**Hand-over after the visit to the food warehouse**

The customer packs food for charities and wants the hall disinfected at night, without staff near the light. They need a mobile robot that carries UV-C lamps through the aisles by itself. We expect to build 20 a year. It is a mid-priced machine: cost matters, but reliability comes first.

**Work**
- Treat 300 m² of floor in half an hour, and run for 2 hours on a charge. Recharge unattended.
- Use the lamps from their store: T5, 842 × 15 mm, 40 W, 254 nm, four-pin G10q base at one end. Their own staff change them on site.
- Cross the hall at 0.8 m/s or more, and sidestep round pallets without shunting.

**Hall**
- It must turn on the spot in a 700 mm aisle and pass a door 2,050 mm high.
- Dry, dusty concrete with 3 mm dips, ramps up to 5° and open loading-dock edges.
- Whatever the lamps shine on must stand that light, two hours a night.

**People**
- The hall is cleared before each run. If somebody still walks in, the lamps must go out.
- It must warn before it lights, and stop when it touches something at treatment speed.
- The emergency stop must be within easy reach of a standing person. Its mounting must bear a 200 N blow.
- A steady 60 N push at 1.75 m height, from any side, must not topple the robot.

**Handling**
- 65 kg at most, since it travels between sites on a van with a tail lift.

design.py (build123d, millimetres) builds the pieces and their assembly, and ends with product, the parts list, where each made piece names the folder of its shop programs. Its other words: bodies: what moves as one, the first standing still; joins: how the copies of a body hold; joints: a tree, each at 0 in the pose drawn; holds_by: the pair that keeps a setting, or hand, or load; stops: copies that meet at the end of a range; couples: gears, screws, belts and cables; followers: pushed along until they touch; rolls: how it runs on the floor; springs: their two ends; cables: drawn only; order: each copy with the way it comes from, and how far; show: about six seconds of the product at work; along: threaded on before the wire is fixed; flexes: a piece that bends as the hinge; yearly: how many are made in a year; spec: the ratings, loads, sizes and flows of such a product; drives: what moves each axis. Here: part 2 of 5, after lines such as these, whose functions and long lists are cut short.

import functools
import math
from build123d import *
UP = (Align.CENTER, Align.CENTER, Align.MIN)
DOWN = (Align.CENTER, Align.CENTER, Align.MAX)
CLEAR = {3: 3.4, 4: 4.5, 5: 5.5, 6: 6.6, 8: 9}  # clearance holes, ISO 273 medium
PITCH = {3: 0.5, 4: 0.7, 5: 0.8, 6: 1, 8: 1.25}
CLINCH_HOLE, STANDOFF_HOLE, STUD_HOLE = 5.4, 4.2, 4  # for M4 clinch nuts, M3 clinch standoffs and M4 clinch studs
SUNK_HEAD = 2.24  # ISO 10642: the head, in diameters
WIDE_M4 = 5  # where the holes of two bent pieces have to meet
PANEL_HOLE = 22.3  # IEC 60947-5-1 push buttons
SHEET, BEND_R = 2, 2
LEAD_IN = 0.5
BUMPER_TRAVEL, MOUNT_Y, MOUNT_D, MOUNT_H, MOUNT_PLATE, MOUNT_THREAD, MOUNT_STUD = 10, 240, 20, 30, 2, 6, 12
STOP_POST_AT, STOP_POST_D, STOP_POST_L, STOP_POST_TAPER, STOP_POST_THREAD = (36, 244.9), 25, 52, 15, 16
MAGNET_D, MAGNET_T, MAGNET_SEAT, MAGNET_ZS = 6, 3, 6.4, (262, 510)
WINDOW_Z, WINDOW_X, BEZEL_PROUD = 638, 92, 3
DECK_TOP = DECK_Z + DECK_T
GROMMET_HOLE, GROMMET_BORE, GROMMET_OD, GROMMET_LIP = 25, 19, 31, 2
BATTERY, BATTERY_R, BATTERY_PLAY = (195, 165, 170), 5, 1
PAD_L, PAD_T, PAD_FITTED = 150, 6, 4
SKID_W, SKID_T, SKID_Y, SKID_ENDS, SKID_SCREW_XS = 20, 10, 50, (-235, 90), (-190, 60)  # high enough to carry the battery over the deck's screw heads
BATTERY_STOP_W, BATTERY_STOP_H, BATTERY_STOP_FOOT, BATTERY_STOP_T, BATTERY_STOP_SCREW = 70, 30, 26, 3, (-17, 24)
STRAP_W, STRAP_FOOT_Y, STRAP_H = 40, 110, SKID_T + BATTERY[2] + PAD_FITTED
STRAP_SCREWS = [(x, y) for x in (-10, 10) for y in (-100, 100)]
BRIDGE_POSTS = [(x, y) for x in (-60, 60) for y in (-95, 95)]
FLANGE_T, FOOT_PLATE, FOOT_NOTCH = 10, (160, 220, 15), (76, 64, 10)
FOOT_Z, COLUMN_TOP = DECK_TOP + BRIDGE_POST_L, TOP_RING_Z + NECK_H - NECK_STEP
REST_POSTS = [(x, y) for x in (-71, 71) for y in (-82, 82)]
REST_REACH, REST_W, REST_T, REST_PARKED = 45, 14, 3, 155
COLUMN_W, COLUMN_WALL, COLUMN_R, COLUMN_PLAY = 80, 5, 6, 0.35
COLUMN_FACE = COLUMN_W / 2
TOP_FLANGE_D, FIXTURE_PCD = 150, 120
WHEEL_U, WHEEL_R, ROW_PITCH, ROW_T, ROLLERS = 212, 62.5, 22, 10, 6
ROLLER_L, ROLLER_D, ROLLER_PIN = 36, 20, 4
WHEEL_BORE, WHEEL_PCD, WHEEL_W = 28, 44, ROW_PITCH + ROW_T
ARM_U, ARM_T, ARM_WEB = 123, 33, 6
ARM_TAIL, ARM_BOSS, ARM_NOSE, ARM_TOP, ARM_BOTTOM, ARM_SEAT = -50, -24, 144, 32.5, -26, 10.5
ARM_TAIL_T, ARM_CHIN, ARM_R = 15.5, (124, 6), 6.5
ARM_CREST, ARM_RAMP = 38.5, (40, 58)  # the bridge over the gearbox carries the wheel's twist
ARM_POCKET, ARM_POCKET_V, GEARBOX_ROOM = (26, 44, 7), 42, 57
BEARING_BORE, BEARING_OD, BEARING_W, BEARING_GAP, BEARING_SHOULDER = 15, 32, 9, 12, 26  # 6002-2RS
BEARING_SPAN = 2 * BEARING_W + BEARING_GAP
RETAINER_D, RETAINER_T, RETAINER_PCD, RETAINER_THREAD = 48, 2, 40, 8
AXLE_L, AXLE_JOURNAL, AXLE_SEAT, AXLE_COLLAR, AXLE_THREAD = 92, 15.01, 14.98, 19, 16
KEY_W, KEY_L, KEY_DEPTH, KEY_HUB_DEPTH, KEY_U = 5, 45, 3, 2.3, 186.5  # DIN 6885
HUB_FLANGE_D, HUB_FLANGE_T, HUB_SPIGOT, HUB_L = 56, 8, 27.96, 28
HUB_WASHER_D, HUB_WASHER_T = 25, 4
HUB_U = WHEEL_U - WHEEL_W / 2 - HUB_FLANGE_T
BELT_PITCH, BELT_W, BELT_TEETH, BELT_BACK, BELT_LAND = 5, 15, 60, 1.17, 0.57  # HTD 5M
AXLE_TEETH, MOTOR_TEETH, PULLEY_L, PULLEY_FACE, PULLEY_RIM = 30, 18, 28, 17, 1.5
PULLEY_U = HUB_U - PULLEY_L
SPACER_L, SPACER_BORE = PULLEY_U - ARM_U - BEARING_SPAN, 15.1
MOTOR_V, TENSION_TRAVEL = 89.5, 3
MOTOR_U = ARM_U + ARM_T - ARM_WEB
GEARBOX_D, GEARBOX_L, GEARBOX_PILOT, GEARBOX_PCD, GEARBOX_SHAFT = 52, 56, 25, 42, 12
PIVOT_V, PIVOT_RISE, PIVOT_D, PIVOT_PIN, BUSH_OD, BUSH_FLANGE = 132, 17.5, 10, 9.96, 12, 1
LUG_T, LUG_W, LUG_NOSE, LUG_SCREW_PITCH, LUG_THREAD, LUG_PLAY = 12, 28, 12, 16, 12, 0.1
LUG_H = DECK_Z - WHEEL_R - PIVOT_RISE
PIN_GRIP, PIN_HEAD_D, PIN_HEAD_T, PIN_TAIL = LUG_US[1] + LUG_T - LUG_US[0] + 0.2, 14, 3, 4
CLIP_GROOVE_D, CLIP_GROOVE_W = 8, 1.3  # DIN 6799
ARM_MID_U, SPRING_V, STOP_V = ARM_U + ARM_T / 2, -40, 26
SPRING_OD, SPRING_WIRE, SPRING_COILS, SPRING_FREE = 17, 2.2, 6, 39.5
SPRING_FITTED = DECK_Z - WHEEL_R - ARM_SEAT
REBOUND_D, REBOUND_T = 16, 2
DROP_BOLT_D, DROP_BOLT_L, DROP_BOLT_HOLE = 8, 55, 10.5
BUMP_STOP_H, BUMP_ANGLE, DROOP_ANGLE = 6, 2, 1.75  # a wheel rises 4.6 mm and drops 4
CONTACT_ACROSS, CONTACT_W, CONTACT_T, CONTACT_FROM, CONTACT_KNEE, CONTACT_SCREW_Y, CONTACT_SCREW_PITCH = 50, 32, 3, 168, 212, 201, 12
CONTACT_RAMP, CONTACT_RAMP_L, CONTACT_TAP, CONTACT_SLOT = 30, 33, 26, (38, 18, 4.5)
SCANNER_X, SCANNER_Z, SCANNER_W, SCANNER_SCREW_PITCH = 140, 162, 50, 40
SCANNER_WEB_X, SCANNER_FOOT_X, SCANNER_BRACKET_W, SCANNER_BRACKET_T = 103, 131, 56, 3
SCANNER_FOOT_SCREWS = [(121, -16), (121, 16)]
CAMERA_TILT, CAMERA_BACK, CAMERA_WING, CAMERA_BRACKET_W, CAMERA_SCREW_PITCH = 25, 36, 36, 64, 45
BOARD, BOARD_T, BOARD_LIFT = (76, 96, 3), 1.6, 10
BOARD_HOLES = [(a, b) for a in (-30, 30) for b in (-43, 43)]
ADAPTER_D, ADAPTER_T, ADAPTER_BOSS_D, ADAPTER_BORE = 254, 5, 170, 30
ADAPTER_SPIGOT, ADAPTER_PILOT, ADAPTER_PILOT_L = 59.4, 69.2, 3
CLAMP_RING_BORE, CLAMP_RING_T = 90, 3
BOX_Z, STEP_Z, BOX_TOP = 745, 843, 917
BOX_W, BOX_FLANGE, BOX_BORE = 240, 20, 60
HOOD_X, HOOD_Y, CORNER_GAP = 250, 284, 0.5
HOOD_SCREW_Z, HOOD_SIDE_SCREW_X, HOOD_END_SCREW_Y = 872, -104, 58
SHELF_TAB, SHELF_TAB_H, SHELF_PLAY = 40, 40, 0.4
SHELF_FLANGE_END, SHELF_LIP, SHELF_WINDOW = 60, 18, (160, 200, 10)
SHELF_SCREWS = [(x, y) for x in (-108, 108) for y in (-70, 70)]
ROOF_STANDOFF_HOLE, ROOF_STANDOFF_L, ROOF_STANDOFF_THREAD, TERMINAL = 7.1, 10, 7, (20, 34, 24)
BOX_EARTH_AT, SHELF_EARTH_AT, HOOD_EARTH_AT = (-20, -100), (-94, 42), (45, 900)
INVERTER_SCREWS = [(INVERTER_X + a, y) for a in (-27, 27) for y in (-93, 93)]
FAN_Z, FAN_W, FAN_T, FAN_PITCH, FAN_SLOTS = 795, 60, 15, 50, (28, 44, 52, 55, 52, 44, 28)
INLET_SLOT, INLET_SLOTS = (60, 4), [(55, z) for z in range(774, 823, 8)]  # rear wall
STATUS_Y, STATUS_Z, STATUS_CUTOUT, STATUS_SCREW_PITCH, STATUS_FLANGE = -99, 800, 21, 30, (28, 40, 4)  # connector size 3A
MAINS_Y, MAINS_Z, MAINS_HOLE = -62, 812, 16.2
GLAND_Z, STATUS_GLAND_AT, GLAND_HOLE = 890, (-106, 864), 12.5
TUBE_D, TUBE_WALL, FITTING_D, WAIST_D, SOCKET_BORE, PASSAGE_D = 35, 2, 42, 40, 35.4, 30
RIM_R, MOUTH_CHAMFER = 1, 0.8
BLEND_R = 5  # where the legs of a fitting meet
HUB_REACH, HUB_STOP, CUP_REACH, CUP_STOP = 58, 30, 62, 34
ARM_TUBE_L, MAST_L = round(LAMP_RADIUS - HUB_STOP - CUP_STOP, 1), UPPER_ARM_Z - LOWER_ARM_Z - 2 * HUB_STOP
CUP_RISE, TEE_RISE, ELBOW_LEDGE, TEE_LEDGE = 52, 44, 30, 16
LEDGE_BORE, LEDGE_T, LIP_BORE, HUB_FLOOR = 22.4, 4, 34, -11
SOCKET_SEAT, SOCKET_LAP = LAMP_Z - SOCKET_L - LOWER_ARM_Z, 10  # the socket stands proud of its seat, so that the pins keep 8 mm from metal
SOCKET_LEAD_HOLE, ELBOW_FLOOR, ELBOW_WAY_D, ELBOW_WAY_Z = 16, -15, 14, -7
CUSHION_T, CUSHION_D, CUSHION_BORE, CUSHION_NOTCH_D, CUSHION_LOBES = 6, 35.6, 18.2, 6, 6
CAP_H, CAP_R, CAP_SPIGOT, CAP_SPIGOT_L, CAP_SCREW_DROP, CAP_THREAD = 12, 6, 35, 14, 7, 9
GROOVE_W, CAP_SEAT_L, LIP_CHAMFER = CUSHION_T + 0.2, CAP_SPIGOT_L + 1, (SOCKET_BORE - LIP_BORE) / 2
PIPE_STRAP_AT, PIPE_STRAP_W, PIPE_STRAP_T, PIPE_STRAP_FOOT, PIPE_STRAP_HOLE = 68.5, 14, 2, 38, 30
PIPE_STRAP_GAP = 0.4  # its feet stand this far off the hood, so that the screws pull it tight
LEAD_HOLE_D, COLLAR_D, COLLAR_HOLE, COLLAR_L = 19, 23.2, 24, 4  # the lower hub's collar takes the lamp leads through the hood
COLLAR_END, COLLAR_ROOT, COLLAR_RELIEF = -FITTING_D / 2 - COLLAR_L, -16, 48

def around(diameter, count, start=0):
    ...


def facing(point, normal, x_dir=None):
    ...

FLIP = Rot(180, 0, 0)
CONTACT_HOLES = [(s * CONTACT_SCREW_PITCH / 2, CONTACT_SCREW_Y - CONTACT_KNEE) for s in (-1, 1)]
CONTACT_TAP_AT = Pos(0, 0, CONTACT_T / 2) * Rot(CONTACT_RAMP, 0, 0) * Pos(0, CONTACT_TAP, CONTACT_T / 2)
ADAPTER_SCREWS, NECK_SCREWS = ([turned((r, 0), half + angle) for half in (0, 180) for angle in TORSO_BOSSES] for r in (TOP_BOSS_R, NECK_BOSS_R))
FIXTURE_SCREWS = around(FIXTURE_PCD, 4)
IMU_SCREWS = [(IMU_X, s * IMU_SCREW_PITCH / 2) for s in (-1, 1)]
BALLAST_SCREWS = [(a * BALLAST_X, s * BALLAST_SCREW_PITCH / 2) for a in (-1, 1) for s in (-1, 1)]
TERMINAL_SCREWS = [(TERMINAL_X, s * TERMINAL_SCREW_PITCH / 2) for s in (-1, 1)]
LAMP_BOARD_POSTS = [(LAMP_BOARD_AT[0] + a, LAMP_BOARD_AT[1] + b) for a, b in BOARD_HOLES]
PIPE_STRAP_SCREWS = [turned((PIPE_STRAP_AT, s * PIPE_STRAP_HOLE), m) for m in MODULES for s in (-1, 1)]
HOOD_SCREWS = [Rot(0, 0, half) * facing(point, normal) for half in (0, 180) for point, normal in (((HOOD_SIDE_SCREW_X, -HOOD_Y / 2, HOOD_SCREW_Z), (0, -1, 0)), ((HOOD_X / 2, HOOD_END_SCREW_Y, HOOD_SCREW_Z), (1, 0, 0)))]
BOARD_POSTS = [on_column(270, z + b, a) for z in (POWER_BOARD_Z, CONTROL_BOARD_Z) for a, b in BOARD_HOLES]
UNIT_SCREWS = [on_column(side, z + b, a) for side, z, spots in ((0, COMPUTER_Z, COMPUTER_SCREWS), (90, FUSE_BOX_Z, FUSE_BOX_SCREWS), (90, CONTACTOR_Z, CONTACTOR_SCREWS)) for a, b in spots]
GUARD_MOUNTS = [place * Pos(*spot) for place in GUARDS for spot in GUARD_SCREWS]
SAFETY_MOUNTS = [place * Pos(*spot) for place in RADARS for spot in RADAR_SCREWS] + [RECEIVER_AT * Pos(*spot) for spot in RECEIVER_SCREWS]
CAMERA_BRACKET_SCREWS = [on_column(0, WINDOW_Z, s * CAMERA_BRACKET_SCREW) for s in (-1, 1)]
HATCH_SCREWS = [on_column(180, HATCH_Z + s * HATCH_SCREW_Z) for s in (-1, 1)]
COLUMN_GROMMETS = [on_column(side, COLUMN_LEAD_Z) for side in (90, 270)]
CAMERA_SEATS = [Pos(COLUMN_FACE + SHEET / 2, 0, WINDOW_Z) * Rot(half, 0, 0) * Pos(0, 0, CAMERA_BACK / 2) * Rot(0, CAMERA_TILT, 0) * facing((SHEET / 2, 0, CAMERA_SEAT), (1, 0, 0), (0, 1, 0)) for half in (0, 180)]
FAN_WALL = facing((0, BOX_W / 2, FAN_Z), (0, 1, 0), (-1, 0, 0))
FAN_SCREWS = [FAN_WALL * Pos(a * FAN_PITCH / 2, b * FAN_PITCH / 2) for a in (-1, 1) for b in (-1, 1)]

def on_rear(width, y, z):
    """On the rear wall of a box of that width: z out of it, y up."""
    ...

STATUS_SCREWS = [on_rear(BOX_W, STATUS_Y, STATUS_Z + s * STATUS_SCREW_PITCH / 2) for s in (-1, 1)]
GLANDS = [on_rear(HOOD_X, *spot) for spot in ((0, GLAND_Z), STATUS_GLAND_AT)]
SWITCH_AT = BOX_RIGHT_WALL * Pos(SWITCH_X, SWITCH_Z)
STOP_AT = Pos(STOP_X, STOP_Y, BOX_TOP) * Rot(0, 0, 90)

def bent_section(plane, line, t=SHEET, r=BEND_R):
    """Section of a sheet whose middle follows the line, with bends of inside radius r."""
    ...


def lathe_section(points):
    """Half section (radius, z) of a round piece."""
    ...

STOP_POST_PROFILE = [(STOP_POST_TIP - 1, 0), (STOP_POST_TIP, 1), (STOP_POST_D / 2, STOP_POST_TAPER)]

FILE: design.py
def make_stop_post():
    """Its end leans as the band does, and stops it before the switch's plunger is home. It bears 1.7 kN."""
    top = [(STOP_POST_D / 2, STOP_POST_L - LEAD_IN), (STOP_POST_D / 2 - LEAD_IN, STOP_POST_L), (0, STOP_POST_L)]
    with BuildPart() as post:
        revolve(lathe_section([(0, 0), *STOP_POST_PROFILE, *top]), Axis.Z)
        with Locations((0, 0, STOP_POST_L)):
            Cylinder(6 / 2, STOP_POST_THREAD, align=DOWN, mode=Mode.SUBTRACT)
            Cylinder((6 - PITCH[6]) / 2, STOP_POST_THREAD + 3 * PITCH[6], align=DOWN, mode=Mode.SUBTRACT)
    return post.part


def make_battery_skid():
    """The battery stands on two of these, and slides out on them to the deck's edge."""
    with BuildPart() as skid:
        with Locations((SKID_ENDS[0], 0)):
            Box(SKID_ENDS[1] - SKID_ENDS[0], SKID_W, SKID_T, align=(Align.MIN, Align.CENTER, Align.MIN))
        with Locations(*[(x, 0, SKID_T) for x in SKID_SCREW_XS]):
            CounterSinkHole(CLEAR[4] / 2, SUNK_HEAD * 4 / 2, counter_sink_angle=90)
    return skid.part


def make_battery_stop():
    """An angle before the battery and one behind it; both feet point backward."""
    t = BATTERY_STOP_T
    with BuildPart() as stop:
        extrude(bent_section(Plane.XZ, [(-BATTERY_STOP_FOOT, t / 2), (-t / 2, t / 2), (-t / 2, BATTERY_STOP_H)], t, t), amount=BATTERY_STOP_W / 2, both=True)
        with Locations(*[(BATTERY_STOP_SCREW[0], s * BATTERY_STOP_SCREW[1], t) for s in (-1, 1)]):
            Hole(CLEAR[5] / 2, t)
    return stop.part


def make_skirt_rest():
    """Clamped on its post by a thumb screw. Swung outward, four of them carry the raised skirt and rings while the battery is changed."""
    with BuildPart() as rest:
        with BuildSketch():
            with Locations((REST_REACH / 2, 0)):
                SlotCenterToCenter(REST_REACH, REST_W)
            Circle(CLEAR[5] / 2, mode=Mode.SUBTRACT)
        extrude(amount=REST_T)
    return rest.part


def make_battery_strap():
    leg, low, high = BATTERY[1] / 2 + BATTERY_PLAY + SHEET / 2, SHEET / 2, STRAP_H + SHEET / 2
    with BuildPart() as strap:
        extrude(bent_section(Plane.YZ, [(-STRAP_FOOT_Y, low), (-leg, low), (-leg, high), (leg, high), (leg, low), (STRAP_FOOT_Y, low)]), amount=STRAP_W / 2, both=True)
        with Locations(*STRAP_SCREWS):
            Hole(CLEAR[5] / 2, SHEET)
    return strap.part


def make_battery_pad():
    """Foam under the strap, squeezed by a third."""
    with BuildPart() as pad:
        with BuildSketch():
            RectangleRounded(STRAP_W, PAD_L, 3)
        extrude(amount=PAD_T)
    return pad.part


def foot_plate_blank():
    with BuildSketch() as blank:
        RectangleRounded(*FOOT_PLATE)
        with Locations((0, FOOT_PLATE[1] / 2), (0, -FOOT_PLATE[1] / 2)):  # the harness drops through these
            RectangleRounded(*FOOT_NOTCH, mode=Mode.SUBTRACT)
        RectangleRounded(COLUMN_W + COLUMN_PLAY, COLUMN_W + COLUMN_PLAY, COLUMN_R, mode=Mode.SUBTRACT)
    return blank.sketch


def make_foot_plate():
    with BuildPart() as plate:
        extrude(foot_plate_blank(), amount=FLANGE_T)
        with Locations(*BRIDGE_POSTS):
            Hole(CLEAR[8] / 2)
        with Locations(*REST_POSTS):
            Hole(CLEAR[5] / 2)
        with Locations(*IMU_SCREWS):
            Hole(4 / 2)
    return plate.part


def top_flange_blank():
    with BuildSketch() as blank:
        Circle(TOP_FLANGE_D / 2)
        RectangleRounded(COLUMN_W + COLUMN_PLAY, COLUMN_W + COLUMN_PLAY, COLUMN_R, mode=Mode.SUBTRACT)
    return blank.sketch


def make_top_flange():
    with BuildPart() as flange:
        extrude(top_flange_blank(), amount=FLANGE_T)
        with Locations(*FIXTURE_SCREWS):
            Hole(6 / 2)
    return flange.part


COLUMN_THREADS = {3: BOARD_POSTS, 4: UNIT_SCREWS + CAMERA_BRACKET_SCREWS + GUARD_MOUNTS + SAFETY_MOUNTS + HATCH_SCREWS}


def make_column():
    with BuildPart() as column:
        with BuildSketch(Plane.XY.offset(FOOT_Z)):
            RectangleRounded(COLUMN_W, COLUMN_W, COLUMN_R)
            RectangleRounded(COLUMN_W - 2 * COLUMN_WALL, COLUMN_W - 2 * COLUMN_WALL, COLUMN_R - COLUMN_WALL, mode=Mode.SUBTRACT)
        extrude(amount=COLUMN_TOP - FOOT_Z)
        for d, places in (*COLUMN_THREADS.items(), (GROMMET_HOLE, COLUMN_GROMMETS)):
            with Locations(*places):
                Hole(d / 2, COLUMN_WALL + 1)
    return column.part


def make_scanner_bracket():
    t = SCANNER_BRACKET_T
    web, top = SCANNER_WEB_X + t / 2, SCANNER_Z - DECK_TOP
    with BuildPart() as bracket:
        extrude(bent_section(Plane.XZ, [(SCANNER_FOOT_X, t / 2), (web, t / 2), (web, top - t / 2), (SCANNER_X + SCANNER_W / 2, top - t / 2)], t, 4), amount=SCANNER_BRACKET_W / 2, both=True)
        with Locations(*SCANNER_FOOT_SCREWS):
            Hole(CLINCH_HOLE / 2, t)
        with Locations(*[(SCANNER_X, s * SCANNER_SCREW_PITCH / 2, top) for s in (-1, 1)]):
            Hole(CLEAR[3] / 2, t)
    return bracket.part


def make_camera_bracket():
    """A back for the column and two wings: the upper camera looks down, the lower one up."""
    x, tilt = COLUMN_FACE + SHEET / 2, math.radians(CAMERA_TILT)
    tip_x, tip_z = x + CAMERA_WING * math.sin(tilt), CAMERA_BACK / 2 + CAMERA_WING * math.cos(tilt)
    line = [(tip_x, WINDOW_Z - tip_z), (x, WINDOW_Z - CAMERA_BACK / 2), (x, WINDOW_Z + CAMERA_BACK / 2), (tip_x, WINDOW_Z + tip_z)]
    with BuildPart() as bracket:
        extrude(bent_section(Plane.XZ, line), amount=CAMERA_BRACKET_W / 2, both=True)
        with Locations(*CAMERA_BRACKET_SCREWS):
            Hole(CLEAR[4] / 2, SHEET)
        with Locations(*[seat * Pos(s * CAMERA_SCREW_PITCH / 2, 0) for seat in CAMERA_SEATS for s in (-1, 1)]):
            Hole(CLEAR[3] / 2, SHEET)
    return bracket.part


def charge_contact_blank():
    t, ramp = CONTACT_T, math.radians(CONTACT_RAMP)
    line = [(CONTACT_FROM - CONTACT_KNEE, t / 2), (0, t / 2), (CONTACT_RAMP_L * math.cos(ramp), t / 2 + CONTACT_RAMP_L * math.sin(ramp))]
    with BuildPart() as blank:
        extrude(bent_section(Plane.YZ, line, t, t), amount=CONTACT_W / 2, both=True)
    return blank.part


def make_charge_contact():
    """A flat pad, with a ramp for the dock's contact. The ramp runs on into the bumper, where the lead is screwed straight to the metal."""
    with BuildPart() as contact:
        add(charge_contact_blank())
        with Locations(*[Pos(*spot) * FLIP for spot in CONTACT_HOLES]):
            CounterSinkHole(CLEAR[3] / 2, SUNK_HEAD * 3 / 2, CONTACT_T, counter_sink_angle=90)
        with Locations(CONTACT_TAP_AT):
            Hole(4 / 2, CONTACT_T)
    return contact.part


def circuit_board():
    with BuildPart() as board:
        with BuildSketch():
            RectangleRounded(*BOARD)
            with Locations(*BOARD_HOLES):
                Circle(3.2 / 2, mode=Mode.SUBTRACT)
        extrude(amount=BOARD_T)
    return board.part


def make_power_board():
    return circuit_board()


def make_control_board():
    return circuit_board()


def make_lamp_board():
    return circuit_board()


# ---------------------------------------------------------------- Wheel module

RETAINER_SCREWS = around(RETAINER_PCD, 3, 90)
GEARBOX_SCREWS = around(GEARBOX_PCD, 4)
WHEEL_SCREWS = around(WHEEL_PCD, 4, 45)
DROP_BOLT_AT = facing((SPRING_V, ARM_SEAT, ARM_T / 2), (0, 1, 0))
LUG_TAPS = [facing((s * LUG_SCREW_PITCH / 2, LUG_H, LUG_T / 2), (0, 1, 0)) for s in (-1, 1)]


def arm_outline():
    tail = ARM_SEAT - ARM_TAIL_T
    with BuildSketch() as outline:
        with BuildLine():
            Polyline((ARM_TAIL, tail), (ARM_BOSS, tail), (ARM_BOSS, ARM_BOTTOM), (ARM_CHIN[0], ARM_BOTTOM), (ARM_NOSE, ARM_CHIN[1]), (ARM_NOSE, ARM_CREST),
                     (ARM_RAMP[1], ARM_CREST), (ARM_RAMP[0], ARM_TOP), (ARM_BOSS, ARM_TOP), (ARM_BOSS, ARM_SEAT), (ARM_TAIL, ARM_SEAT), close=True)
        make_face()
        fillet([v for v in outline.vertices() if v.X > ARM_TAIL + 1], ARM_R)
    return outline.sketch


def arm_pockets():
    """The room for the gearbox, open below, and a pocket that saves weight."""
    with BuildSketch() as pockets:
        with Locations((MOTOR_V, -GEARBOX_ROOM / 2)):
            SlotOverall(2 * GEARBOX_ROOM, GEARBOX_ROOM, rotation=90)
        with Locations((ARM_POCKET_V, (ARM_TOP + ARM_BOTTOM) / 2)):
            RectangleRounded(*ARM_POCKET)
    return pockets.sketch


def arm_slots():
    """The gearbox slides in these to tension the belt."""
    with BuildSketch() as slots:
        with Locations((MOTOR_V, 0)):
            SlotCenterToCenter(TENSION_TRAVEL, GEARBOX_PILOT + 0.2)
            with Locations(*GEARBOX_SCREWS):
                SlotCenterToCenter(TENSION_TRAVEL, CLEAR[5])
    return slots.sketch

def make_swing_arm():
    """Carries the axle's bearings and the gearmotor; z = 0 is its inner face."""
    with BuildPart() as arm:
        extrude(arm_outline(), amount=ARM_T, dir=(0, 0, 1))
        extrude(arm_pockets(), amount=ARM_T - ARM_WEB, mode=Mode.SUBTRACT)
        extrude(arm_slots(), amount=ARM_T, mode=Mode.SUBTRACT)
        Cylinder(BEARING_SHOULDER / 2, ARM_T, align=UP, mode=Mode.SUBTRACT)
        Cylinder(BEARING_OD / 2, BEARING_SPAN, align=UP, mode=Mode.SUBTRACT)  # H7
        Cone(BEARING_OD / 2 + LEAD_IN, BEARING_OD / 2, LEAD_IN, align=UP, mode=Mode.SUBTRACT)
        with Locations((PIVOT_V, PIVOT_RISE)):
            Cylinder(BUSH_OD / 2, ARM_T, align=UP, mode=Mode.SUBTRACT)  # H7
            with Locations(Pos(), Pos(0, 0, ARM_T) * FLIP):
                Cone(BUSH_OD / 2 + LEAD_IN, BUSH_OD / 2, LEAD_IN, align=UP, mode=Mode.SUBTRACT)
        with Locations(*RETAINER_SCREWS):
            Cylinder(3 / 2, RETAINER_THREAD, align=UP, mode=Mode.SUBTRACT)
            Cylinder((3 - PITCH[3]) / 2, RETAINER_THREAD + 3 * PITCH[3], align=UP, mode=Mode.SUBTRACT)
        with Locations(DROP_BOLT_AT):  # the tail swings clear of the drop bolt
            Cylinder(DROP_BOLT_HOLE / 2, ARM_TAIL_T, align=DOWN, mode=Mode.SUBTRACT)
    return arm.part


def make_bearing_retainer():
    with BuildPart() as retainer:
        with BuildSketch():
            Circle(RETAINER_D / 2)
            Circle(BEARING_SHOULDER / 2, mode=Mode.SUBTRACT)
            with Locations(*RETAINER_SCREWS):
                Circle(CLEAR[3] / 2, mode=Mode.SUBTRACT)
        extrude(amount=RETAINER_T)
    return retainer.part


AXLE_PROFILE = [
    (AXLE_JOURNAL / 2 - LEAD_IN, 0), (AXLE_JOURNAL / 2, LEAD_IN), (AXLE_JOURNAL / 2, BEARING_W), (AXLE_COLLAR / 2, BEARING_W),
    (AXLE_COLLAR / 2, BEARING_W + BEARING_GAP), (AXLE_JOURNAL / 2, BEARING_W + BEARING_GAP), (AXLE_JOURNAL / 2, BEARING_SPAN),
    (AXLE_SEAT / 2, BEARING_SPAN + LEAD_IN), (AXLE_SEAT / 2, AXLE_L - LEAD_IN), (AXLE_SEAT / 2 - LEAD_IN, AXLE_L)]


def make_axle():
    with BuildPart() as axle:
        revolve(lathe_section([(0, 0), *AXLE_PROFILE, (0, AXLE_L)]), Axis.Z)
        with Locations((0, 0, AXLE_L)):
            Cylinder(6 / 2, AXLE_THREAD, align=DOWN, mode=Mode.SUBTRACT)
            Cylinder((6 - PITCH[6]) / 2, AXLE_THREAD + 3 * PITCH[6], align=DOWN, mode=Mode.SUBTRACT)
        with BuildSketch(Plane.YZ.offset(BEARING_BORE / 2 - KEY_DEPTH)):
            with Locations((0, KEY_U - ARM_U)):
                SlotOverall(KEY_L, KEY_W, rotation=90)
        extrude(amount=KEY_W, mode=Mode.SUBTRACT)
    return axle.part


def make_axle_spacer():
    with BuildPart() as spacer:
        Cylinder(AXLE_COLLAR / 2, SPACER_L, align=UP)
        Hole(SPACER_BORE / 2)
    return spacer.part


HUB_PROFILE = [(HUB_FLANGE_D / 2, 0), (HUB_FLANGE_D / 2, HUB_FLANGE_T - LEAD_IN), (HUB_FLANGE_D / 2 - LEAD_IN, HUB_FLANGE_T), (HUB_SPIGOT / 2, HUB_FLANGE_T), (HUB_SPIGOT / 2, HUB_L - 1), (HUB_SPIGOT / 2 - 1, HUB_L)]


def make_wheel_hub():
    with BuildPart() as hub:
        revolve(lathe_section([(BEARING_BORE / 2, LEAD_IN), (BEARING_BORE / 2 + LEAD_IN, 0), *HUB_PROFILE, (BEARING_BORE / 2, HUB_L)]), Axis.Z)
        Box(BEARING_BORE / 2 + KEY_HUB_DEPTH, KEY_W, HUB_L, align=(Align.MIN, Align.CENTER, Align.MIN), mode=Mode.SUBTRACT)
        with Locations(*WHEEL_SCREWS):
            Hole(5 / 2)
    return hub.part


def make_hub_washer():
    """Thick enough to bridge the hub's bore: it clamps hub, pulley, spacer and bearing against the axle's collar."""
    with BuildPart() as washer:
        Cylinder(HUB_WASHER_D / 2, HUB_WASHER_T, align=UP)
        Hole(CLEAR[6] / 2)
    return washer.part


def lug_outline():
    with BuildSketch() as outline:
        with Locations((0, LUG_H)):
            Rectangle(LUG_W, LUG_H + LUG_NOSE, align=(Align.CENTER, Align.MAX))
        fillet(outline.vertices().group_by(Axis.Y)[0], 10)
    return outline.sketch


def make_pivot_lug():
    with BuildPart() as lug:
        extrude(lug_outline(), amount=LUG_T)
        Hole(PIVOT_D / 2)  # H7
        with Locations(Pos(), Pos(0, 0, LUG_T) * FLIP):
            Cone(PIVOT_D / 2 + LEAD_IN, PIVOT_D / 2, LEAD_IN, align=UP, mode=Mode.SUBTRACT)
        with Locations(*LUG_TAPS):
            Cylinder(5 / 2, LUG_THREAD, align=DOWN, mode=Mode.SUBTRACT)
            Cylinder((5 - PITCH[5]) / 2, LUG_THREAD + 3 * PITCH[5], align=DOWN, mode=Mode.SUBTRACT)
    return lug.part


PIN_PROFILE = [(PIN_HEAD_D / 2, -PIN_HEAD_T), (PIN_HEAD_D / 2, 0), (PIVOT_PIN / 2, 0), (PIVOT_PIN / 2, PIN_GRIP + PIN_TAIL - 1), (PIVOT_PIN / 2 - 0.6, PIN_GRIP + PIN_TAIL)]


def make_pivot_pin():
    with BuildPart() as pin:
        revolve(lathe_section([(0, -PIN_HEAD_T), *PIN_PROFILE, (0, PIN_GRIP + PIN_TAIL)]), Axis.Z)
        with BuildSketch(Plane.XY.offset(PIN_GRIP)):
            Circle(PIVOT_D)
            Circle(CLIP_GROOVE_D / 2, mode=Mode.SUBTRACT)
        extrude(amount=CLIP_GROOVE_W, mode=Mode.SUBTRACT)
    return pin.part


def make_drop_spring():
    """12.3 N/mm. Its 92 N carry the standing robot in the middle of the arm's travel; 27 N are left at full droop. Drawn as a tube"""
    with BuildPart() as spring:
        Cylinder(SPRING_OD / 2, SPRING_FITTED, align=UP)
        Hole(SPRING_OD / 2 - SPRING_WIRE)
    return spring.part


# ---------------------------------------------------------------- Adapter and ballast box

ADAPTER_H = BOX_Z - COLUMN_TOP
ADAPTER_TOP_PROFILE = [(ADAPTER_D / 2, 0), (ADAPTER_D / 2, ADAPTER_T - LEAD_IN), (ADAPTER_D / 2 - LEAD_IN, ADAPTER_T), (ADAPTER_BOSS_D / 2, ADAPTER_T), (ADAPTER_BOSS_D / 2, ADAPTER_H), (ADAPTER_SPIGOT / 2, ADAPTER_H), (ADAPTER_SPIGOT / 2, ADAPTER_H + SHEET), (ADAPTER_SPIGOT / 2 - 1, ADAPTER_H + SHEET + 1)]
ADAPTER_PILOT_PROFILE = [(ADAPTER_PILOT / 2 - 1, -ADAPTER_PILOT_L), (ADAPTER_PILOT / 2, 1 - ADAPTER_PILOT_L), (ADAPTER_PILOT / 2, 0)]


def make_adapter():
    """Closes the torso, and centres the box on the column."""
    bore, top = ADAPTER_BORE / 2, ADAPTER_TOP_PROFILE[-1][1]
    with BuildPart() as adapter:
        revolve(lathe_section([(bore, -ADAPTER_PILOT_L), *ADAPTER_PILOT_PROFILE, *ADAPTER_TOP_PROFILE, (bore + 1, top), (bore, top - 1)]), Axis.Z)
        for spots, d in ((FIXTURE_SCREWS, CLEAR[6]), (ADAPTER_SCREWS, 4)):
            with Locations(*spots):
                Hole(d / 2)
    return adapter.part


def make_clamp_ring():
    """Spreads the four fixture screws' pull over the box's 2 mm floor"""
    with BuildPart() as ring:
        Cylinder(ADAPTER_BOSS_D / 2, CLAMP_RING_T, align=UP)
        Hole(CLAMP_RING_BORE / 2)
        with Locations(*FIXTURE_SCREWS):
            Hole(CLEAR[6] / 2)
    return ring.part


def folded_pan(x, y, floor, rim, flange=0):
    """A floor and four walls folded from one sheet; the end walls lap the side walls, and may have a flange turned in."""
    way, bend = math.copysign(1, rim - floor), BEND_R + SHEET
    mid, a, b = floor + way * SHEET / 2, x / 2 - SHEET / 2, y / 2 - SHEET / 2
    lips = [(a + SHEET / 2 - flange, rim - way * SHEET / 2), (a, rim - way * SHEET / 2)] if flange else [(a, rim)]
    low, high = sorted((floor + way * (bend + SHEET), rim - way * (bend + SHEET) * bool(flange)))
    with BuildPart() as pan:
        extrude(bent_section(Plane.XZ, [*lips, (a, mid), (-a, mid), *[(-u, z) for u, z in lips[::-1]]]), amount=y / 2 - bend - SHEET / 2, both=True)
        extrude(bent_section(Plane.YZ, [(b, rim), (b, mid), (-b, mid), (-b, rim)]), amount=x / 2 - bend - SHEET / 2, both=True)
        with Locations((a, 0, low), (-a, 0, low)):
            Box(SHEET, y, high - low, align=UP)
        with Locations((0, b, low), (0, -b, low)):
            Box(x - 2 * (SHEET + CORNER_GAP), SHEET, high - low, align=UP)
    return pan.part


def make_lower_box():
    with BuildPart() as box:
        add(folded_pan(BOX_W, BOX_W, BOX_Z, STEP_Z, BOX_FLANGE))
        for z, d, spots in ((BOX_Z, BOX_BORE, [(0, 0)]), (BOX_Z, CLEAR[6], FIXTURE_SCREWS), (BOX_Z, CLINCH_HOLE, INVERTER_SCREWS), (BOX_Z, STANDOFF_HOLE, LAMP_BOARD_POSTS),
                            (BOX_Z, STUD_HOLE, [BOX_EARTH_AT]), (STEP_Z, CLINCH_HOLE, SHELF_SCREWS)):
            with Locations(*[(x, y, z) for x, y in spots]):
                Hole(d / 2, SHEET)
        for d, places in ((PANEL_HOLE, [SWITCH_AT]), (MAINS_HOLE, [on_rear(BOX_W, MAINS_Y, MAINS_Z)]), (CLEAR[3], STATUS_SCREWS), (CLEAR[4], FAN_SCREWS)):
            with Locations(*places):
                Hole(d / 2, SHEET)
        with BuildSketch(Plane(on_rear(BOX_W, 0, 0))):
            with Locations((-STATUS_Y, STATUS_Z)):
                RectangleRounded(STATUS_CUTOUT, STATUS_CUTOUT, 2)
            with Locations(*[(-y, z) for y, z in INLET_SLOTS]):
                SlotOverall(*INLET_SLOT)
        extrude(amount=-SHEET, mode=Mode.SUBTRACT)
        with BuildSketch(Plane(FAN_WALL)):
            for k, length in enumerate(FAN_SLOTS):
                with Locations((0, 7.5 * (k - len(FAN_SLOTS) // 2))):
                    SlotOverall(length, 4.5)
        extrude(amount=-SHEET, mode=Mode.SUBTRACT)
    return box.part


ROOF_STANDOFFS = BALLAST_SCREWS + TERMINAL_SCREWS


def make_ballast_shelf():
    """The floor of the upper box. The hood's roof rests on the lips of its two flanges; these and two tabs take the hood's screws"""
    a, b = HOOD_X / 2 - SHEET - SHELF_PLAY - SHEET / 2, HOOD_Y / 2 - SHEET - SHELF_PLAY - SHEET / 2
    mid, lip, root = STEP_Z + SHEET / 2, BOX_TOP - SHEET - SHEET / 2, BEND_R + SHEET / 2
    end = a - root - SHEET / 2
    with BuildPart() as shelf:
        with Locations((0, 0, STEP_Z)):
            Box(2 * end, 2 * (b - root - SHEET / 2), SHEET, align=UP)
        for s in (-1, 1):  # both flanges run past the middle; the left one's lip bears the roof beside the stop button
            flange = [(0, mid), (s * b, mid), (s * b, lip), (s * (b - SHELF_LIP), lip)]
            extrude(bent_section(Plane.YZ.offset(s * end), flange), amount=end + SHELF_FLANGE_END, dir=(-s, 0, 0))
            extrude(bent_section(Plane.XZ.offset(-s * HOOD_END_SCREW_Y), [(0, mid), (s * a, mid), (s * a, STEP_Z + SHELF_TAB_H)]), amount=SHELF_TAB / 2, both=True)
        with BuildSketch(Plane.XY.offset(STEP_Z)):
            for d, spots in ((WIDE_M4, SHELF_SCREWS), (STUD_HOLE, [SHELF_EARTH_AT])):
                with Locations(*spots):
                    Circle(d / 2)
            RectangleRounded(*SHELF_WINDOW)
        extrude(amount=SHEET, mode=Mode.SUBTRACT)
        with Locations(*HOOD_SCREWS):
            Hole(CLINCH_HOLE / 2, 3 * SHEET)
    return shelf.part


def make_hood():
    """Cage, ballasts and stop button are all fixed to it, so that it comes off with no more than its two plugs pulled."""
    on_roof = lambda spots: [(x, y, BOX_TOP) for x, y in spots]
    with BuildPart() as hood:
        add(folded_pan(HOOD_X, HOOD_Y, BOX_TOP, STEP_Z))
        for d, places in ((WIDE_M4, HOOD_SCREWS), (GLAND_HOLE, GLANDS), (STUD_HOLE, [on_rear(HOOD_X, *HOOD_EARTH_AT)]), (PANEL_HOLE, [STOP_AT]),
                          (COLLAR_HOLE, on_roof([(0, 0)])), (CLINCH_HOLE, on_roof(PIPE_STRAP_SCREWS)), (ROOF_STANDOFF_HOLE, on_roof(ROOF_STANDOFFS))):
            with Locations(*places):
                Hole(d / 2, SHEET)
    return hood.part


# ---------------------------------------------------------------- Lamp cage

INWARD = Rot(0, -90, 0)
HUB_LEGS = [Rot(0, 0, 90 * k) * INWARD for k in range(4)]
TEE_SCREW_AT = facing((0, FITTING_D / 2, TEE_RISE - CAP_SCREW_DROP), (0, 1, 0))


def branch_profile(reach, stop):
    return [(WAIST_D / 2, 0), (WAIST_D / 2, stop - 3), (FITTING_D / 2, stop + 3), (FITTING_D / 2, reach)]


def branch(reach, stop):
    """One leg of a fitting along z: a waist and a socket with a rounded rim."""
    with BuildPart() as leg:
        revolve(lathe_section([(0, 0), *branch_profile(reach, stop), (0, reach)]), Axis.Z)
        fillet(leg.edges().group_by(Axis.Z)[-1], RIM_R)
    return leg.part


def upright(rise):
    """The upright leg of a hub or an elbow, on a ball foot."""
    r = FITTING_D / 2
    with BuildPart() as leg:
        with BuildSketch(Plane.XZ):
            with BuildLine():
                CenterArc((0, 0), r, -90, 90)
                Polyline((r, 0), (r, rise), (0, rise), (0, -r))
            make_face()
        revolve(axis=Axis.Z)
        fillet(leg.edges().group_by(Axis.Z)[-1], RIM_R)
    return leg.part


def creases(part):
    """The edges along which the legs of a fitting meet each other and the ball foot."""
    on_foot = [edge for edge in part.edges().filter_by(GeomType.CIRCLE) if 1 < edge.arc_center.length < WAIST_D / 2]
    return [edge for edge in part.edges() if edge.geom_type not in (GeomType.LINE, GeomType.CIRCLE)] + on_foot


def branch_bore(reach, stop, passage, floor=0):
    """The leg's inside: the socket, with a shoulder for the tube and a lead-in, and the way for the leads"""
    r = SOCKET_BORE / 2
    with BuildPart() as bore:
        revolve(lathe_section([(0, stop), (r, stop), (r, reach - MOUTH_CHAMFER), (r + MOUTH_CHAMFER, reach), (0, reach)]), Axis.Z)
        if passage:
            with Locations((0, 0, floor)):
                Cylinder(passage / 2, stop - floor, align=UP)
    return bore.part


@functools.cache
def make_upper_hub():
    """Five ways; the mast's socket is along z."""
    with BuildPart() as hub:
        add(upright(HUB_REACH))
        with Locations(*HUB_LEGS):
            add(branch(HUB_REACH, HUB_STOP))
        fillet(creases(hub.part), BLEND_R)
        add(branch_bore(HUB_REACH, HUB_STOP, PASSAGE_D, HUB_FLOOR), mode=Mode.SUBTRACT)
        with Locations(*HUB_LEGS):
            add(branch_bore(HUB_REACH, HUB_STOP, LEAD_HOLE_D), mode=Mode.SUBTRACT)
    return hub.part


def make_lower_hub():
    with BuildPart() as hub:
        add(make_upper_hub())
        with Locations((0, 0, COLLAR_ROOT)):
            Cylinder(COLLAR_RELIEF / 2, COLLAR_ROOT - COLLAR_END, align=DOWN, mode=Mode.SUBTRACT)
            Cylinder(COLLAR_D / 2, COLLAR_ROOT - COLLAR_END, align=DOWN)
        Cylinder(LEAD_HOLE_D / 2, FITTING_D, align=DOWN, mode=Mode.SUBTRACT)
        chamfer(hub.edges().group_by(Axis.Z)[0], LEAD_IN)
    return hub.part


def cushion_groove(ledge, bore):
    """Outline (radius, z) of the groove above a ledge, and of the lip that keeps the cushion in it"""
    top = ledge + GROOVE_W
    return [(bore / 2, ledge), (SOCKET_BORE / 2, ledge), (SOCKET_BORE / 2, top), (LIP_BORE / 2, top)]


def make_elbow():
    """The lower lamp cup: the socket is bonded on a seat in it, and a cushion above that guides the lamp's base."""
    lap, lip = SOCKET_SEAT + SOCKET_LAP, LIP_BORE / 2
    way = [(SOCKET_LEAD_HOLE / 2, ELBOW_FLOOR), (SOCKET_LEAD_HOLE / 2, SOCKET_SEAT), (LEDGE_BORE / 2, SOCKET_SEAT), (LEDGE_BORE / 2, lap), (PASSAGE_D / 2, lap),
           *cushion_groove(ELBOW_LEDGE, PASSAGE_D), (lip, CUP_RISE - MOUTH_CHAMFER), (lip + MOUTH_CHAMFER, CUP_RISE)]
    with BuildPart() as elbow:
        add(upright(CUP_RISE))
        with Locations(INWARD):
            add(branch(CUP_REACH, CUP_STOP))
        fillet(creases(elbow.part), BLEND_R)
        with Locations(INWARD):
            add(branch_bore(CUP_REACH, CUP_STOP, 0), mode=Mode.SUBTRACT)
        with Locations(Pos(0, 0, ELBOW_WAY_Z) * INWARD):
            Cylinder(ELBOW_WAY_D / 2, CUP_STOP, align=UP, mode=Mode.SUBTRACT)
        revolve(lathe_section([(0, ELBOW_FLOOR), *way, (0, CUP_RISE)]), Axis.Z, mode=Mode.SUBTRACT)
    return elbow.part


def make_tee():
    """The upper lamp cup: a cushion steadies the lamp's far end. Its bore is wide enough for the lamp to be lifted and swung out."""
    r, under_ledge, under_cap = SOCKET_BORE / 2, TEE_LEDGE - LEDGE_T, TEE_RISE - CAP_SEAT_L
    way = [(r, -CUP_RISE), (r, under_ledge), (LEDGE_BORE / 2, under_ledge), *cushion_groove(TEE_LEDGE, LEDGE_BORE),
           (LIP_BORE / 2, under_cap - LIP_CHAMFER), (r, under_cap), (r, TEE_RISE - MOUTH_CHAMFER), (r + MOUTH_CHAMFER, TEE_RISE)]
    with BuildPart() as tee:
        with Locations((0, 0, -CUP_RISE)):
            Cylinder(FITTING_D / 2, CUP_RISE + TEE_RISE, align=UP)
        fillet(tee.edges().group_by(Axis.Z)[0], RIM_R)
        with Locations(INWARD):
            add(branch(CUP_REACH, CUP_STOP))
        fillet(creases(tee.part), BLEND_R)
        with Locations(INWARD):
            add(branch_bore(CUP_REACH, CUP_STOP, LEAD_HOLE_D), mode=Mode.SUBTRACT)
        revolve(lathe_section([(0, -CUP_RISE), *way, (0, TEE_RISE)]), Axis.Z, mode=Mode.SUBTRACT)
        with Locations(TEE_SCREW_AT):
            Hole(CLEAR[3] / 2, 5)
    return tee.part


CAP_PROFILE = [(CAP_SPIGOT / 2 - 1, -CAP_SPIGOT_L), (CAP_SPIGOT / 2, 1 - CAP_SPIGOT_L), (CAP_SPIGOT / 2, 0), (FITTING_D / 2, 0)]
CAP_SCREW_AT = facing((0, CAP_SPIGOT / 2, -CAP_SCREW_DROP), (0, 1, 0))


def make_cap():
    """Closes the tee, and keeps the lamp in its socket, with 2 mm of end play."""
    with BuildPart() as cap:
        revolve(lathe_section([(0, -CAP_SPIGOT_L), *CAP_PROFILE, (FITTING_D / 2, CAP_H), (0, CAP_H)]), Axis.Z)
        fillet(cap.edges().group_by(Axis.Z)[-1], CAP_R)
        with Locations(CAP_SCREW_AT):
            Cylinder(3 / 2, CAP_THREAD, align=DOWN, mode=Mode.SUBTRACT)
            Cylinder((3 - PITCH[3]) / 2, CAP_THREAD + 3 * PITCH[3], align=DOWN, mode=Mode.SUBTRACT)
    return cap.part


def cage_tube(length):
    with BuildPart() as tube:
        Cylinder(TUBE_D / 2, length, align=UP)
        Hole(TUBE_D / 2 - TUBE_WALL)
    return tube.part


def make_cage_arm():
    return cage_tube(ARM_TUBE_L)


def make_mast():
    return cage_tube(MAST_L)


def make_pipe_strap():
    t, leg, centre = PIPE_STRAP_T, TUBE_D / 2 + PIPE_STRAP_T / 2, FITTING_D / 2 - PIPE_STRAP_GAP
    with BuildPart() as strap:
        with BuildSketch(Plane.YZ):
            with Locations((0, centre)):
                Circle(TUBE_D / 2 + t)
                Circle(TUBE_D / 2, mode=Mode.SUBTRACT)
                Rectangle(FITTING_D, FITTING_D, align=(Align.CENTER, Align.MAX), mode=Mode.SUBTRACT)
        extrude(amount=PIPE_STRAP_W / 2, both=True)
        for s in (-1, 1):
            extrude(bent_section(Plane.YZ, [(s * PIPE_STRAP_FOOT, t / 2), (s * leg, t / 2), (s * leg, centre)], t), amount=PIPE_STRAP_W / 2, both=True)
            with Locations((0, s * PIPE_STRAP_HOLE)):
                Hole(WIDE_M4 / 2, t)
    return strap.part


def make_lamp_cushion():
    """Its lobes grip a ceramic end of the lamp lightly; the quartz and the return wires pass clear of them"""
    with BuildPart() as cushion:
        Cylinder(CUSHION_D / 2, CUSHION_T, align=UP)
        Hole(CUSHION_BORE / 2)
        with PolarLocations(CUSHION_BORE / 2, CUSHION_LOBES):
            Hole(CUSHION_NOTCH_D / 2)
    return cushion.part


# ---------------------------------------------------------------- Standard parts

CAP_HEADS = {3: (5.5, 2.5), 4: (7, 3), 5: (8.5, 4), 6: (10, 5), 8: (13, 6)}  # ISO 4762: head, key
BUTTON_HEADS = {3: (5.7, 1.65, 2), 4: (7.6, 2.2, 2.5), 5: (9.5, 2.75, 3), 6: (10.5, 3.3, 4), 8: (14, 4.4, 5)}  # ISO 7380: head, height, key
LOCK_NUTS = {3: (5.5, 2.4, 4), 4: (7, 3.2, 5), 6: (10, 5.2, 7)}  # ISO 10511: across flats, height of the hexagon, height
WASHER_T, BUMPER_WASHER_T, SMALL_WASHER_T, RING_TERMINAL_T, RING_TERMINAL_L = 1, 1.6, 0.5, 0.8, 11.8


@functools.cache
def make_cap_screw(d, length):
    head, key = CAP_HEADS[d]
    with BuildPart() as screw:
        Cylinder(head / 2, d, align=UP)
        Cylinder(d / 2, length, align=DOWN)
        with BuildSketch(Plane.XY.offset(d)):
            RegularPolygon(key / 2, 6, major_radius=False)
        extrude(amount=-0.55 * d, mode=Mode.SUBTRACT)
    return screw.part


@functools.cache
def make_button_screw(d, length):
    head, height, key = BUTTON_HEADS[d]
    with BuildPart() as screw:
        Cylinder(head / 2, height, align=UP)
        fillet(screw.edges().group_by(Axis.Z)[-1], 0.85 * height)
        Cylinder(d / 2, length, align=DOWN)
        with BuildSketch(Plane.XY.offset(height)):
            RegularPolygon(key / 2, 6, major_radius=False)
        extrude(amount=-0.6 * height, mode=Mode.SUBTRACT)
    return screw.part


@functools.cache
def make_sunk_screw(d, length):
    """ISO 10642; z = 0 is the top of the head."""
    head = SUNK_HEAD * d / 2
    with BuildPart() as screw:
        revolve(lathe_section([(0, -length), (d / 2, -length), (d / 2, d / 2 - head), (head, 0), (0, 0)]), Axis.Z)
        with BuildSketch():
            RegularPolygon(BUTTON_HEADS[d][2] / 2, 6, major_radius=False)
        extrude(amount=-0.4 * d, mode=Mode.SUBTRACT)
    return screw.part


def make_tapping_screw():
    with BuildPart() as screw:
        revolve(lathe_section([(0, -9.5), (0.3, -9.5), (1.45, -7.2), (1.45, 0), (2.75, 0), (2.75, 1.4), (1.8, 2.4), (0, 2.4)]), Axis.Z)
        with Locations((0, 0, 2.4)), PolarLocations(0, 2, angular_range=180):
            Box(3, 0.7, 1.4, align=DOWN, mode=Mode.SUBTRACT)
    return screw.part


def make_thumb_screw():
    """DIN 464 M5 x 12."""
    with BuildPart() as screw:
        add(sleeve(0, (5, -12, 0), (10, 0, 7.5), (20, 7.5, 11.5)))
        with Locations((0, 0, 9.5)), PolarLocations(10, 36):
            Box(0.6, 0.6, 4, rotation=(0, 0, 45), mode=Mode.SUBTRACT)
    return screw.part


def make_set_screw():
    with BuildPart() as screw:
        Cylinder(4 / 2, 6, align=DOWN)
        with BuildSketch():
            RegularPolygon(1, 6, major_radius=False)
        extrude(amount=-2.3, mode=Mode.SUBTRACT)
    return screw.part


def make_drop_bolt():
    """Shoulder screw, ISO 7379; z = 0 is the shoulder."""
    with BuildPart() as bolt:
        revolve(lathe_section([(0, -11), (3, -11), (3, 0), (DROP_BOLT_D / 2, 0), (DROP_BOLT_D / 2, DROP_BOLT_L), (6.5, DROP_BOLT_L), (6.5, DROP_BOLT_L + 5.5), (0, DROP_BOLT_L + 5.5)]), Axis.Z)
        with BuildSketch(Plane.XY.offset(DROP_BOLT_L + 5.5)):
            RegularPolygon(2, 6, major_radius=False)
        extrude(amount=-3.3, mode=Mode.SUBTRACT)
    return bolt.part


def hexagon_nut(bore, flats, height):
    with BuildPart() as nut:
        with BuildSketch():
            RegularPolygon(flats / 2, 6, major_radius=False)
            Circle(bore / 2, mode=Mode.SUBTRACT)
        extrude(amount=height)
    return nut.part


def make_lock_nut(d):
    flats, hexagon, height = LOCK_NUTS[d]
    with BuildPart() as nut:
        add(hexagon_nut(d, flats, hexagon))
        Cylinder(0.47 * flats, height, align=UP)
        fillet(nut.edges().group_by(Axis.Z)[-1], 0.5)
        Hole(d / 2)
    return nut.part


def sleeve(bore, *steps):
    """A round part with a bore; steps: diameter, from z, to z."""
    with BuildPart() as part:
        for d, low, high in steps:
            with Locations((0, 0, low)):
                Cylinder(d / 2, high - low, align=UP)
        if bore:
            Hole(bore / 2)
    return part.part


def make_clinch_nut():
    return sleeve(4, (7.9, 0, 2), (CLINCH_HOLE, -0.9, 0))


def make_clinch_standoff():
    return sleeve(3, (STANDOFF_HOLE, 0, BOARD_LIFT))


def make_roof_standoff():
    """Blind, so that the roof stays closed."""
    with BuildPart() as standoff:
        Cylinder(ROOF_STANDOFF_HOLE / 2, ROOF_STANDOFF_L, align=UP)
        with Locations((0, 0, ROOF_STANDOFF_L)):
            Hole(4 / 2, ROOF_STANDOFF_THREAD)
    return standoff.part


def make_earth_stud():
    return sleeve(0, (STUD_HOLE, 0, 10))


def make_ring_terminal():
    """The wire leaves along +x."""
    with BuildPart() as terminal:
        with BuildSketch():
            Circle(8.5 / 2)
            Rectangle(7.6, 3.4, align=(Align.MIN, Align.CENTER))
            Circle(4.3 / 2, mode=Mode.SUBTRACT)
        extrude(amount=RING_TERMINAL_T)
        with BuildSketch(Plane.YZ.offset(RING_TERMINAL_L)):
            with Locations((0, 2.05)):
                Circle(2)
                Circle(2 - RING_TERMINAL_T, mode=Mode.SUBTRACT)
        extrude(amount=-4.8)
    return terminal.part


def make_large_washer():
    return sleeve(5.3, (15, 0, WASHER_T))


def make_bumper_washer():
    return sleeve(6.4, (18, 0, BUMPER_WASHER_T))


def make_small_washer():
    return sleeve(3.2, (7, 0, SMALL_WASHER_T))


def make_rebound_washer():
    """It grips the drop bolt's shoulder, and so stays on its head."""
    return sleeve(DROP_BOLT_D - 0.1, (REBOUND_D, 0, REBOUND_T))


def make_mount_lower_plate():
    with BuildPart() as plate:
        Cylinder(MOUNT_D / 2, MOUNT_THREAD + 1, align=UP)
        Cylinder(6 / 2, MOUNT_THREAD, align=UP, mode=Mode.SUBTRACT)
    return plate.part


def make_mount_rubber():
    return sleeve(0, (MOUNT_D, MOUNT_THREAD + 1, MOUNT_H - MOUNT_PLATE))


def make_mount_upper_plate():
    return sleeve(0, (MOUNT_D, MOUNT_H - MOUNT_PLATE, MOUNT_H), (6, MOUNT_H, MOUNT_H + MOUNT_STUD))


def make_magnet():
    with BuildPart() as magnet:
        Cylinder(MAGNET_D / 2, MAGNET_T, align=UP)
        chamfer(magnet.edges().filter_by(GeomType.CIRCLE), 0.15)
    return magnet.part


def make_insert():
    return sleeve(4, (5, -8, 0))


def make_board_standoff():
    flats, stud, undercut = 5.5, 6, 1.5 * PITCH[3]
    with BuildPart() as standoff:
        Cylinder(0.59 * flats, BOARD_LIFT, align=UP)
        chamfer(standoff.edges().filter_by(GeomType.CIRCLE), 0.08 * flats)
        with BuildSketch():
            RegularPolygon(flats / 2, 6, major_radius=False, rotation=30)
        extrude(amount=BOARD_LIFT, mode=Mode.INTERSECT)
        with Locations((0, 0, BOARD_LIFT)):
            Cylinder(3 / 2, stud, align=DOWN, mode=Mode.SUBTRACT)
        Cylinder(3 / 2 - 0.65 * PITCH[3], undercut, align=DOWN)
        with Locations((0, 0, -undercut)):
            Cylinder(3 / 2, stud - undercut, align=DOWN)
        chamfer(standoff.edges().group_by(Axis.Z)[0], 0.6 * PITCH[3])
    return standoff.part


def make_inner_ring():
    return sleeve(BEARING_BORE, (20.4, 0, BEARING_W))


def make_outer_ring():
    return sleeve(21, (BEARING_OD, 0, BEARING_W))


def make_pivot_bush():
    """z = 0 is the flange's underside."""
    with BuildPart() as bush:
        with Locations((0, 0, BUSH_FLANGE)):
            Cylinder(BUSH_OD / 2, 10, align=DOWN)
        chamfer(bush.edges().filter_by(GeomType.CIRCLE).sort_by(Axis.Z)[0], 0.8, 0.8 * math.tan(math.radians(30)), reference=bush.faces().filter_by(GeomType.CYLINDER)[0])
        Cylinder(18 / 2, BUSH_FLANGE, align=UP)
        Hole(PIVOT_D / 2)
        chamfer(bush.edges().filter_by(GeomType.CIRCLE).group_by(Axis.Z)[-1].sort_by(SortBy.RADIUS)[0], 0.3)
        fillet(bush.edges().filter_by(GeomType.CIRCLE).group_by(Axis.Z)[-1].sort_by(SortBy.RADIUS)[-1], 0.2)
    return bush.part


def make_pin_clip():
    with BuildPart() as clip:
        add(sleeve(CLIP_GROOVE_D, (16, 0, 1)))
        Box(8, 6.9, 1, align=(Align.MIN, Align.CENTER, Align.MIN), mode=Mode.SUBTRACT)
    return clip.part


def make_key():
    with BuildPart() as key:
        with BuildSketch(Plane.YZ):
            SlotOverall(KEY_L, KEY_W, rotation=90)
        extrude(amount=KEY_W)
    return key.part


def make_bump_stop():
    with BuildPart() as stop:
        Cone(16.8 / 2, 20 / 2, BUMP_STOP_H, align=DOWN)
    return stop.part

def make_grommet(panel):
    """A flange in front, and a small lip that springs out behind the panel."""
    return sleeve(GROMMET_BORE, (GROMMET_OD, 0, GROMMET_LIP), (GROMMET_HOLE, -panel, 0), (GROMMET_HOLE + 2.4, -panel - GROMMET_LIP, -panel))


def make_gland():
    with BuildPart() as gland:
        add(sleeve(5, (12, -8, 5.5), (16.7, 5.5, 22)))
        fillet(gland.edges().group_by(Axis.Z)[-1].sort_by(SortBy.RADIUS)[-1], 3)
        add(hexagon_nut(5, 15, 3.5))
    return gland.part


# ---------------------------------------------------------------- Bought units of the drive

ROLLER_AT = WHEEL_R - ROLLER_D / 2
ROLLER_PLACES = [Rot(0, 0, 360 * (k + row / 2) / ROLLERS - 90) * Pos(ROLLER_AT, 0, ROW_T / 2 + row * ROW_PITCH) * Rot(90, 0, 0) for row in (0, 1) for k in range(ROLLERS)]


def make_wheel_frame():
    """Two star plates on a boss, with a pin across each gap."""
    with BuildPart() as frame:
        with Locations((0, 0, 0), (0, 0, ROW_PITCH)):
            Cylinder(WHEEL_R - 3.5, ROW_T, align=UP)
        with Locations(*ROLLER_PLACES):
            Box(ROLLER_D + 2, ROW_T, ROLLER_L + 0.6, mode=Mode.SUBTRACT)
            Cylinder(ROLLER_PIN / 2, ROLLER_L + 0.6)
        Cylinder(HUB_FLANGE_D / 2, WHEEL_W, align=UP)
        Hole(WHEEL_BORE / 2)
        with Locations(*WHEEL_SCREWS):
            Hole(CLEAR[5] / 2)
    return frame.part


def make_roller():
    """A barrel whose crown follows the wheel's rim."""
    end, bore = math.sqrt(WHEEL_R**2 - (ROLLER_L / 2) ** 2) - ROLLER_AT, ROLLER_PIN / 2 + 0.05
    with BuildPart() as roller:
        with BuildSketch(Plane.XZ):
            with BuildLine():
                ThreePointArc((end, -ROLLER_L / 2), (ROLLER_D / 2, 0), (end, ROLLER_L / 2))
                Polyline((end, ROLLER_L / 2), (bore, ROLLER_L / 2), (bore, -ROLLER_L / 2), (end, -ROLLER_L / 2))
            make_face()
        revolve(axis=Axis.Z)
    return roller.part


BIG_R, SMALL_R = (teeth * BELT_PITCH / (2 * math.pi) for teeth in (AXLE_TEETH, MOTOR_TEETH))
BELT_SLANT = math.asin((BIG_R - SMALL_R) / MOTOR_V)
BELT_RUN = MOTOR_V * math.cos(BELT_SLANT)


def belt_point(s, h):
    """The point s along the belt from the top of the axle's pulley, h outside the pitch line."""
    a, wrap = BELT_SLANT, SMALL_R * (math.pi - 2 * BELT_SLANT)
    if s < BELT_RUN:
        return (BIG_R + h) * math.sin(a) + s * math.cos(a), (BIG_R + h) * math.cos(a) - s * math.sin(a)
    if s < BELT_RUN + wrap:
        t = math.pi / 2 - a - (s - BELT_RUN) / SMALL_R
        return MOTOR_V + (SMALL_R + h) * math.cos(t), (SMALL_R + h) * math.sin(t)
    s -= BELT_RUN + wrap
    if s < BELT_RUN:
        return MOTOR_V + (SMALL_R + h) * math.sin(a) - s * math.cos(a), -(SMALL_R + h) * math.cos(a) - s * math.sin(a)
    t = a - math.pi / 2 - (s - BELT_RUN) / BIG_R
    return (BIG_R + h) * math.cos(t), (BIG_R + h) * math.sin(t)


def make_belt():
    tooth = [(-1.6, 0), (-0.9, 1.9), (0.9, 1.9), (1.6, 0)]
    inside = [belt_point((k + 0.5) * BELT_PITCH + s, -BELT_LAND - depth) for k in range(BELT_TEETH) for s, depth in tooth]
    (x1, y1), (x2, y2) = belt_point(0, BELT_BACK), belt_point(BELT_RUN, BELT_BACK)
    with BuildPart() as belt:
        with BuildSketch():
            with BuildLine():
                Line((x1, y1), (x2, y2))
                ThreePointArc((x2, y2), (MOTOR_V + SMALL_R + BELT_BACK, 0), (x2, -y2))
                Line((x2, -y2), (x1, -y1))
                ThreePointArc((x1, -y1), (-BIG_R - BELT_BACK, 0), (x1, y1))
            make_face()
            Polygon(*inside[::-1], align=None, mode=Mode.SUBTRACT)
        extrude(amount=BELT_W)
    return belt.part


def timing_pulley(teeth, bore, key, keyway, hub_d, first_groove):
    r = teeth * BELT_PITCH / (2 * math.pi) - BELT_LAND
    with BuildPart() as pulley:
        with BuildSketch(Plane.XY.offset(PULLEY_RIM)):
            Circle(r)
            with PolarLocations(r, teeth, math.degrees(first_groove)):
                Polygon((0.3, 1.7), (-2.15, 1), (-2.15, -1), (0.3, -1.7), align=None, mode=Mode.SUBTRACT)
        extrude(amount=PULLEY_FACE)
        with Locations((0, 0, 0), (0, 0, PULLEY_RIM + PULLEY_FACE)):
            Cylinder(r + 3, PULLEY_RIM, align=UP)
        with Locations((0, 0, PULLEY_FACE + 2 * PULLEY_RIM)):
            Cylinder(hub_d / 2, PULLEY_L - PULLEY_FACE - 2 * PULLEY_RIM, align=UP)
        Hole(bore / 2)
        Box(bore / 2 + keyway, key, PULLEY_L, align=(Align.MIN, Align.CENTER, Align.MIN), mode=Mode.SUBTRACT)
    return pulley.part


def make_axle_pulley():
    return timing_pulley(AXLE_TEETH, BEARING_BORE, KEY_W, KEY_HUB_DEPTH, 32, math.pi / 2 - BELT_SLANT + BELT_PITCH / 2 / BIG_R)


SET_SCREW_AT = facing((0, -GEARBOX_SHAFT / 2 - 6, PULLEY_L - 4), (0, -1, 0))


def make_motor_pulley():
    with BuildPart() as pulley:
        add(timing_pulley(MOTOR_TEETH, GEARBOX_SHAFT, 4, 1.8, GEARBOX_SHAFT + 12, math.pi / 2 - BELT_SLANT - (BELT_PITCH / 2 - BELT_RUN) / SMALL_R))
        with Locations(SET_SCREW_AT):
            Hole(4 / 2, 8)
    return pulley.part


def make_gearbox():
    """z = 0 is the mounting face; motor, brake and encoder follow behind."""
    with BuildPart() as gearbox:
        add(sleeve(0, (GEARBOX_D, -GEARBOX_L, 0), (GEARBOX_PILOT, 0, 3)))
        Hole(GEARBOX_SHAFT / 2 + 0.03, 14)
        with Locations(*GEARBOX_SCREWS):
            Cylinder(5 / 2, 10, align=DOWN, mode=Mode.SUBTRACT)
    return gearbox.part


def make_gearbox_shaft():
    with BuildPart() as shaft:
        add(sleeve(0, (GEARBOX_SHAFT - 0.01, -13.9, HUB_U - MOTOR_U)))
        with BuildSketch(Plane.YZ.offset(GEARBOX_SHAFT / 2 - 2.5)):  # its key, DIN 6885 4 x 4
            with Locations((0, PULLEY_U + PULLEY_L / 2 - MOTOR_U)):
                SlotOverall(22, 4, rotation=90)
        extrude(amount=4)
    return shaft.part


MOTOR_OUTLET_U, OUTLET_L = 75, 8
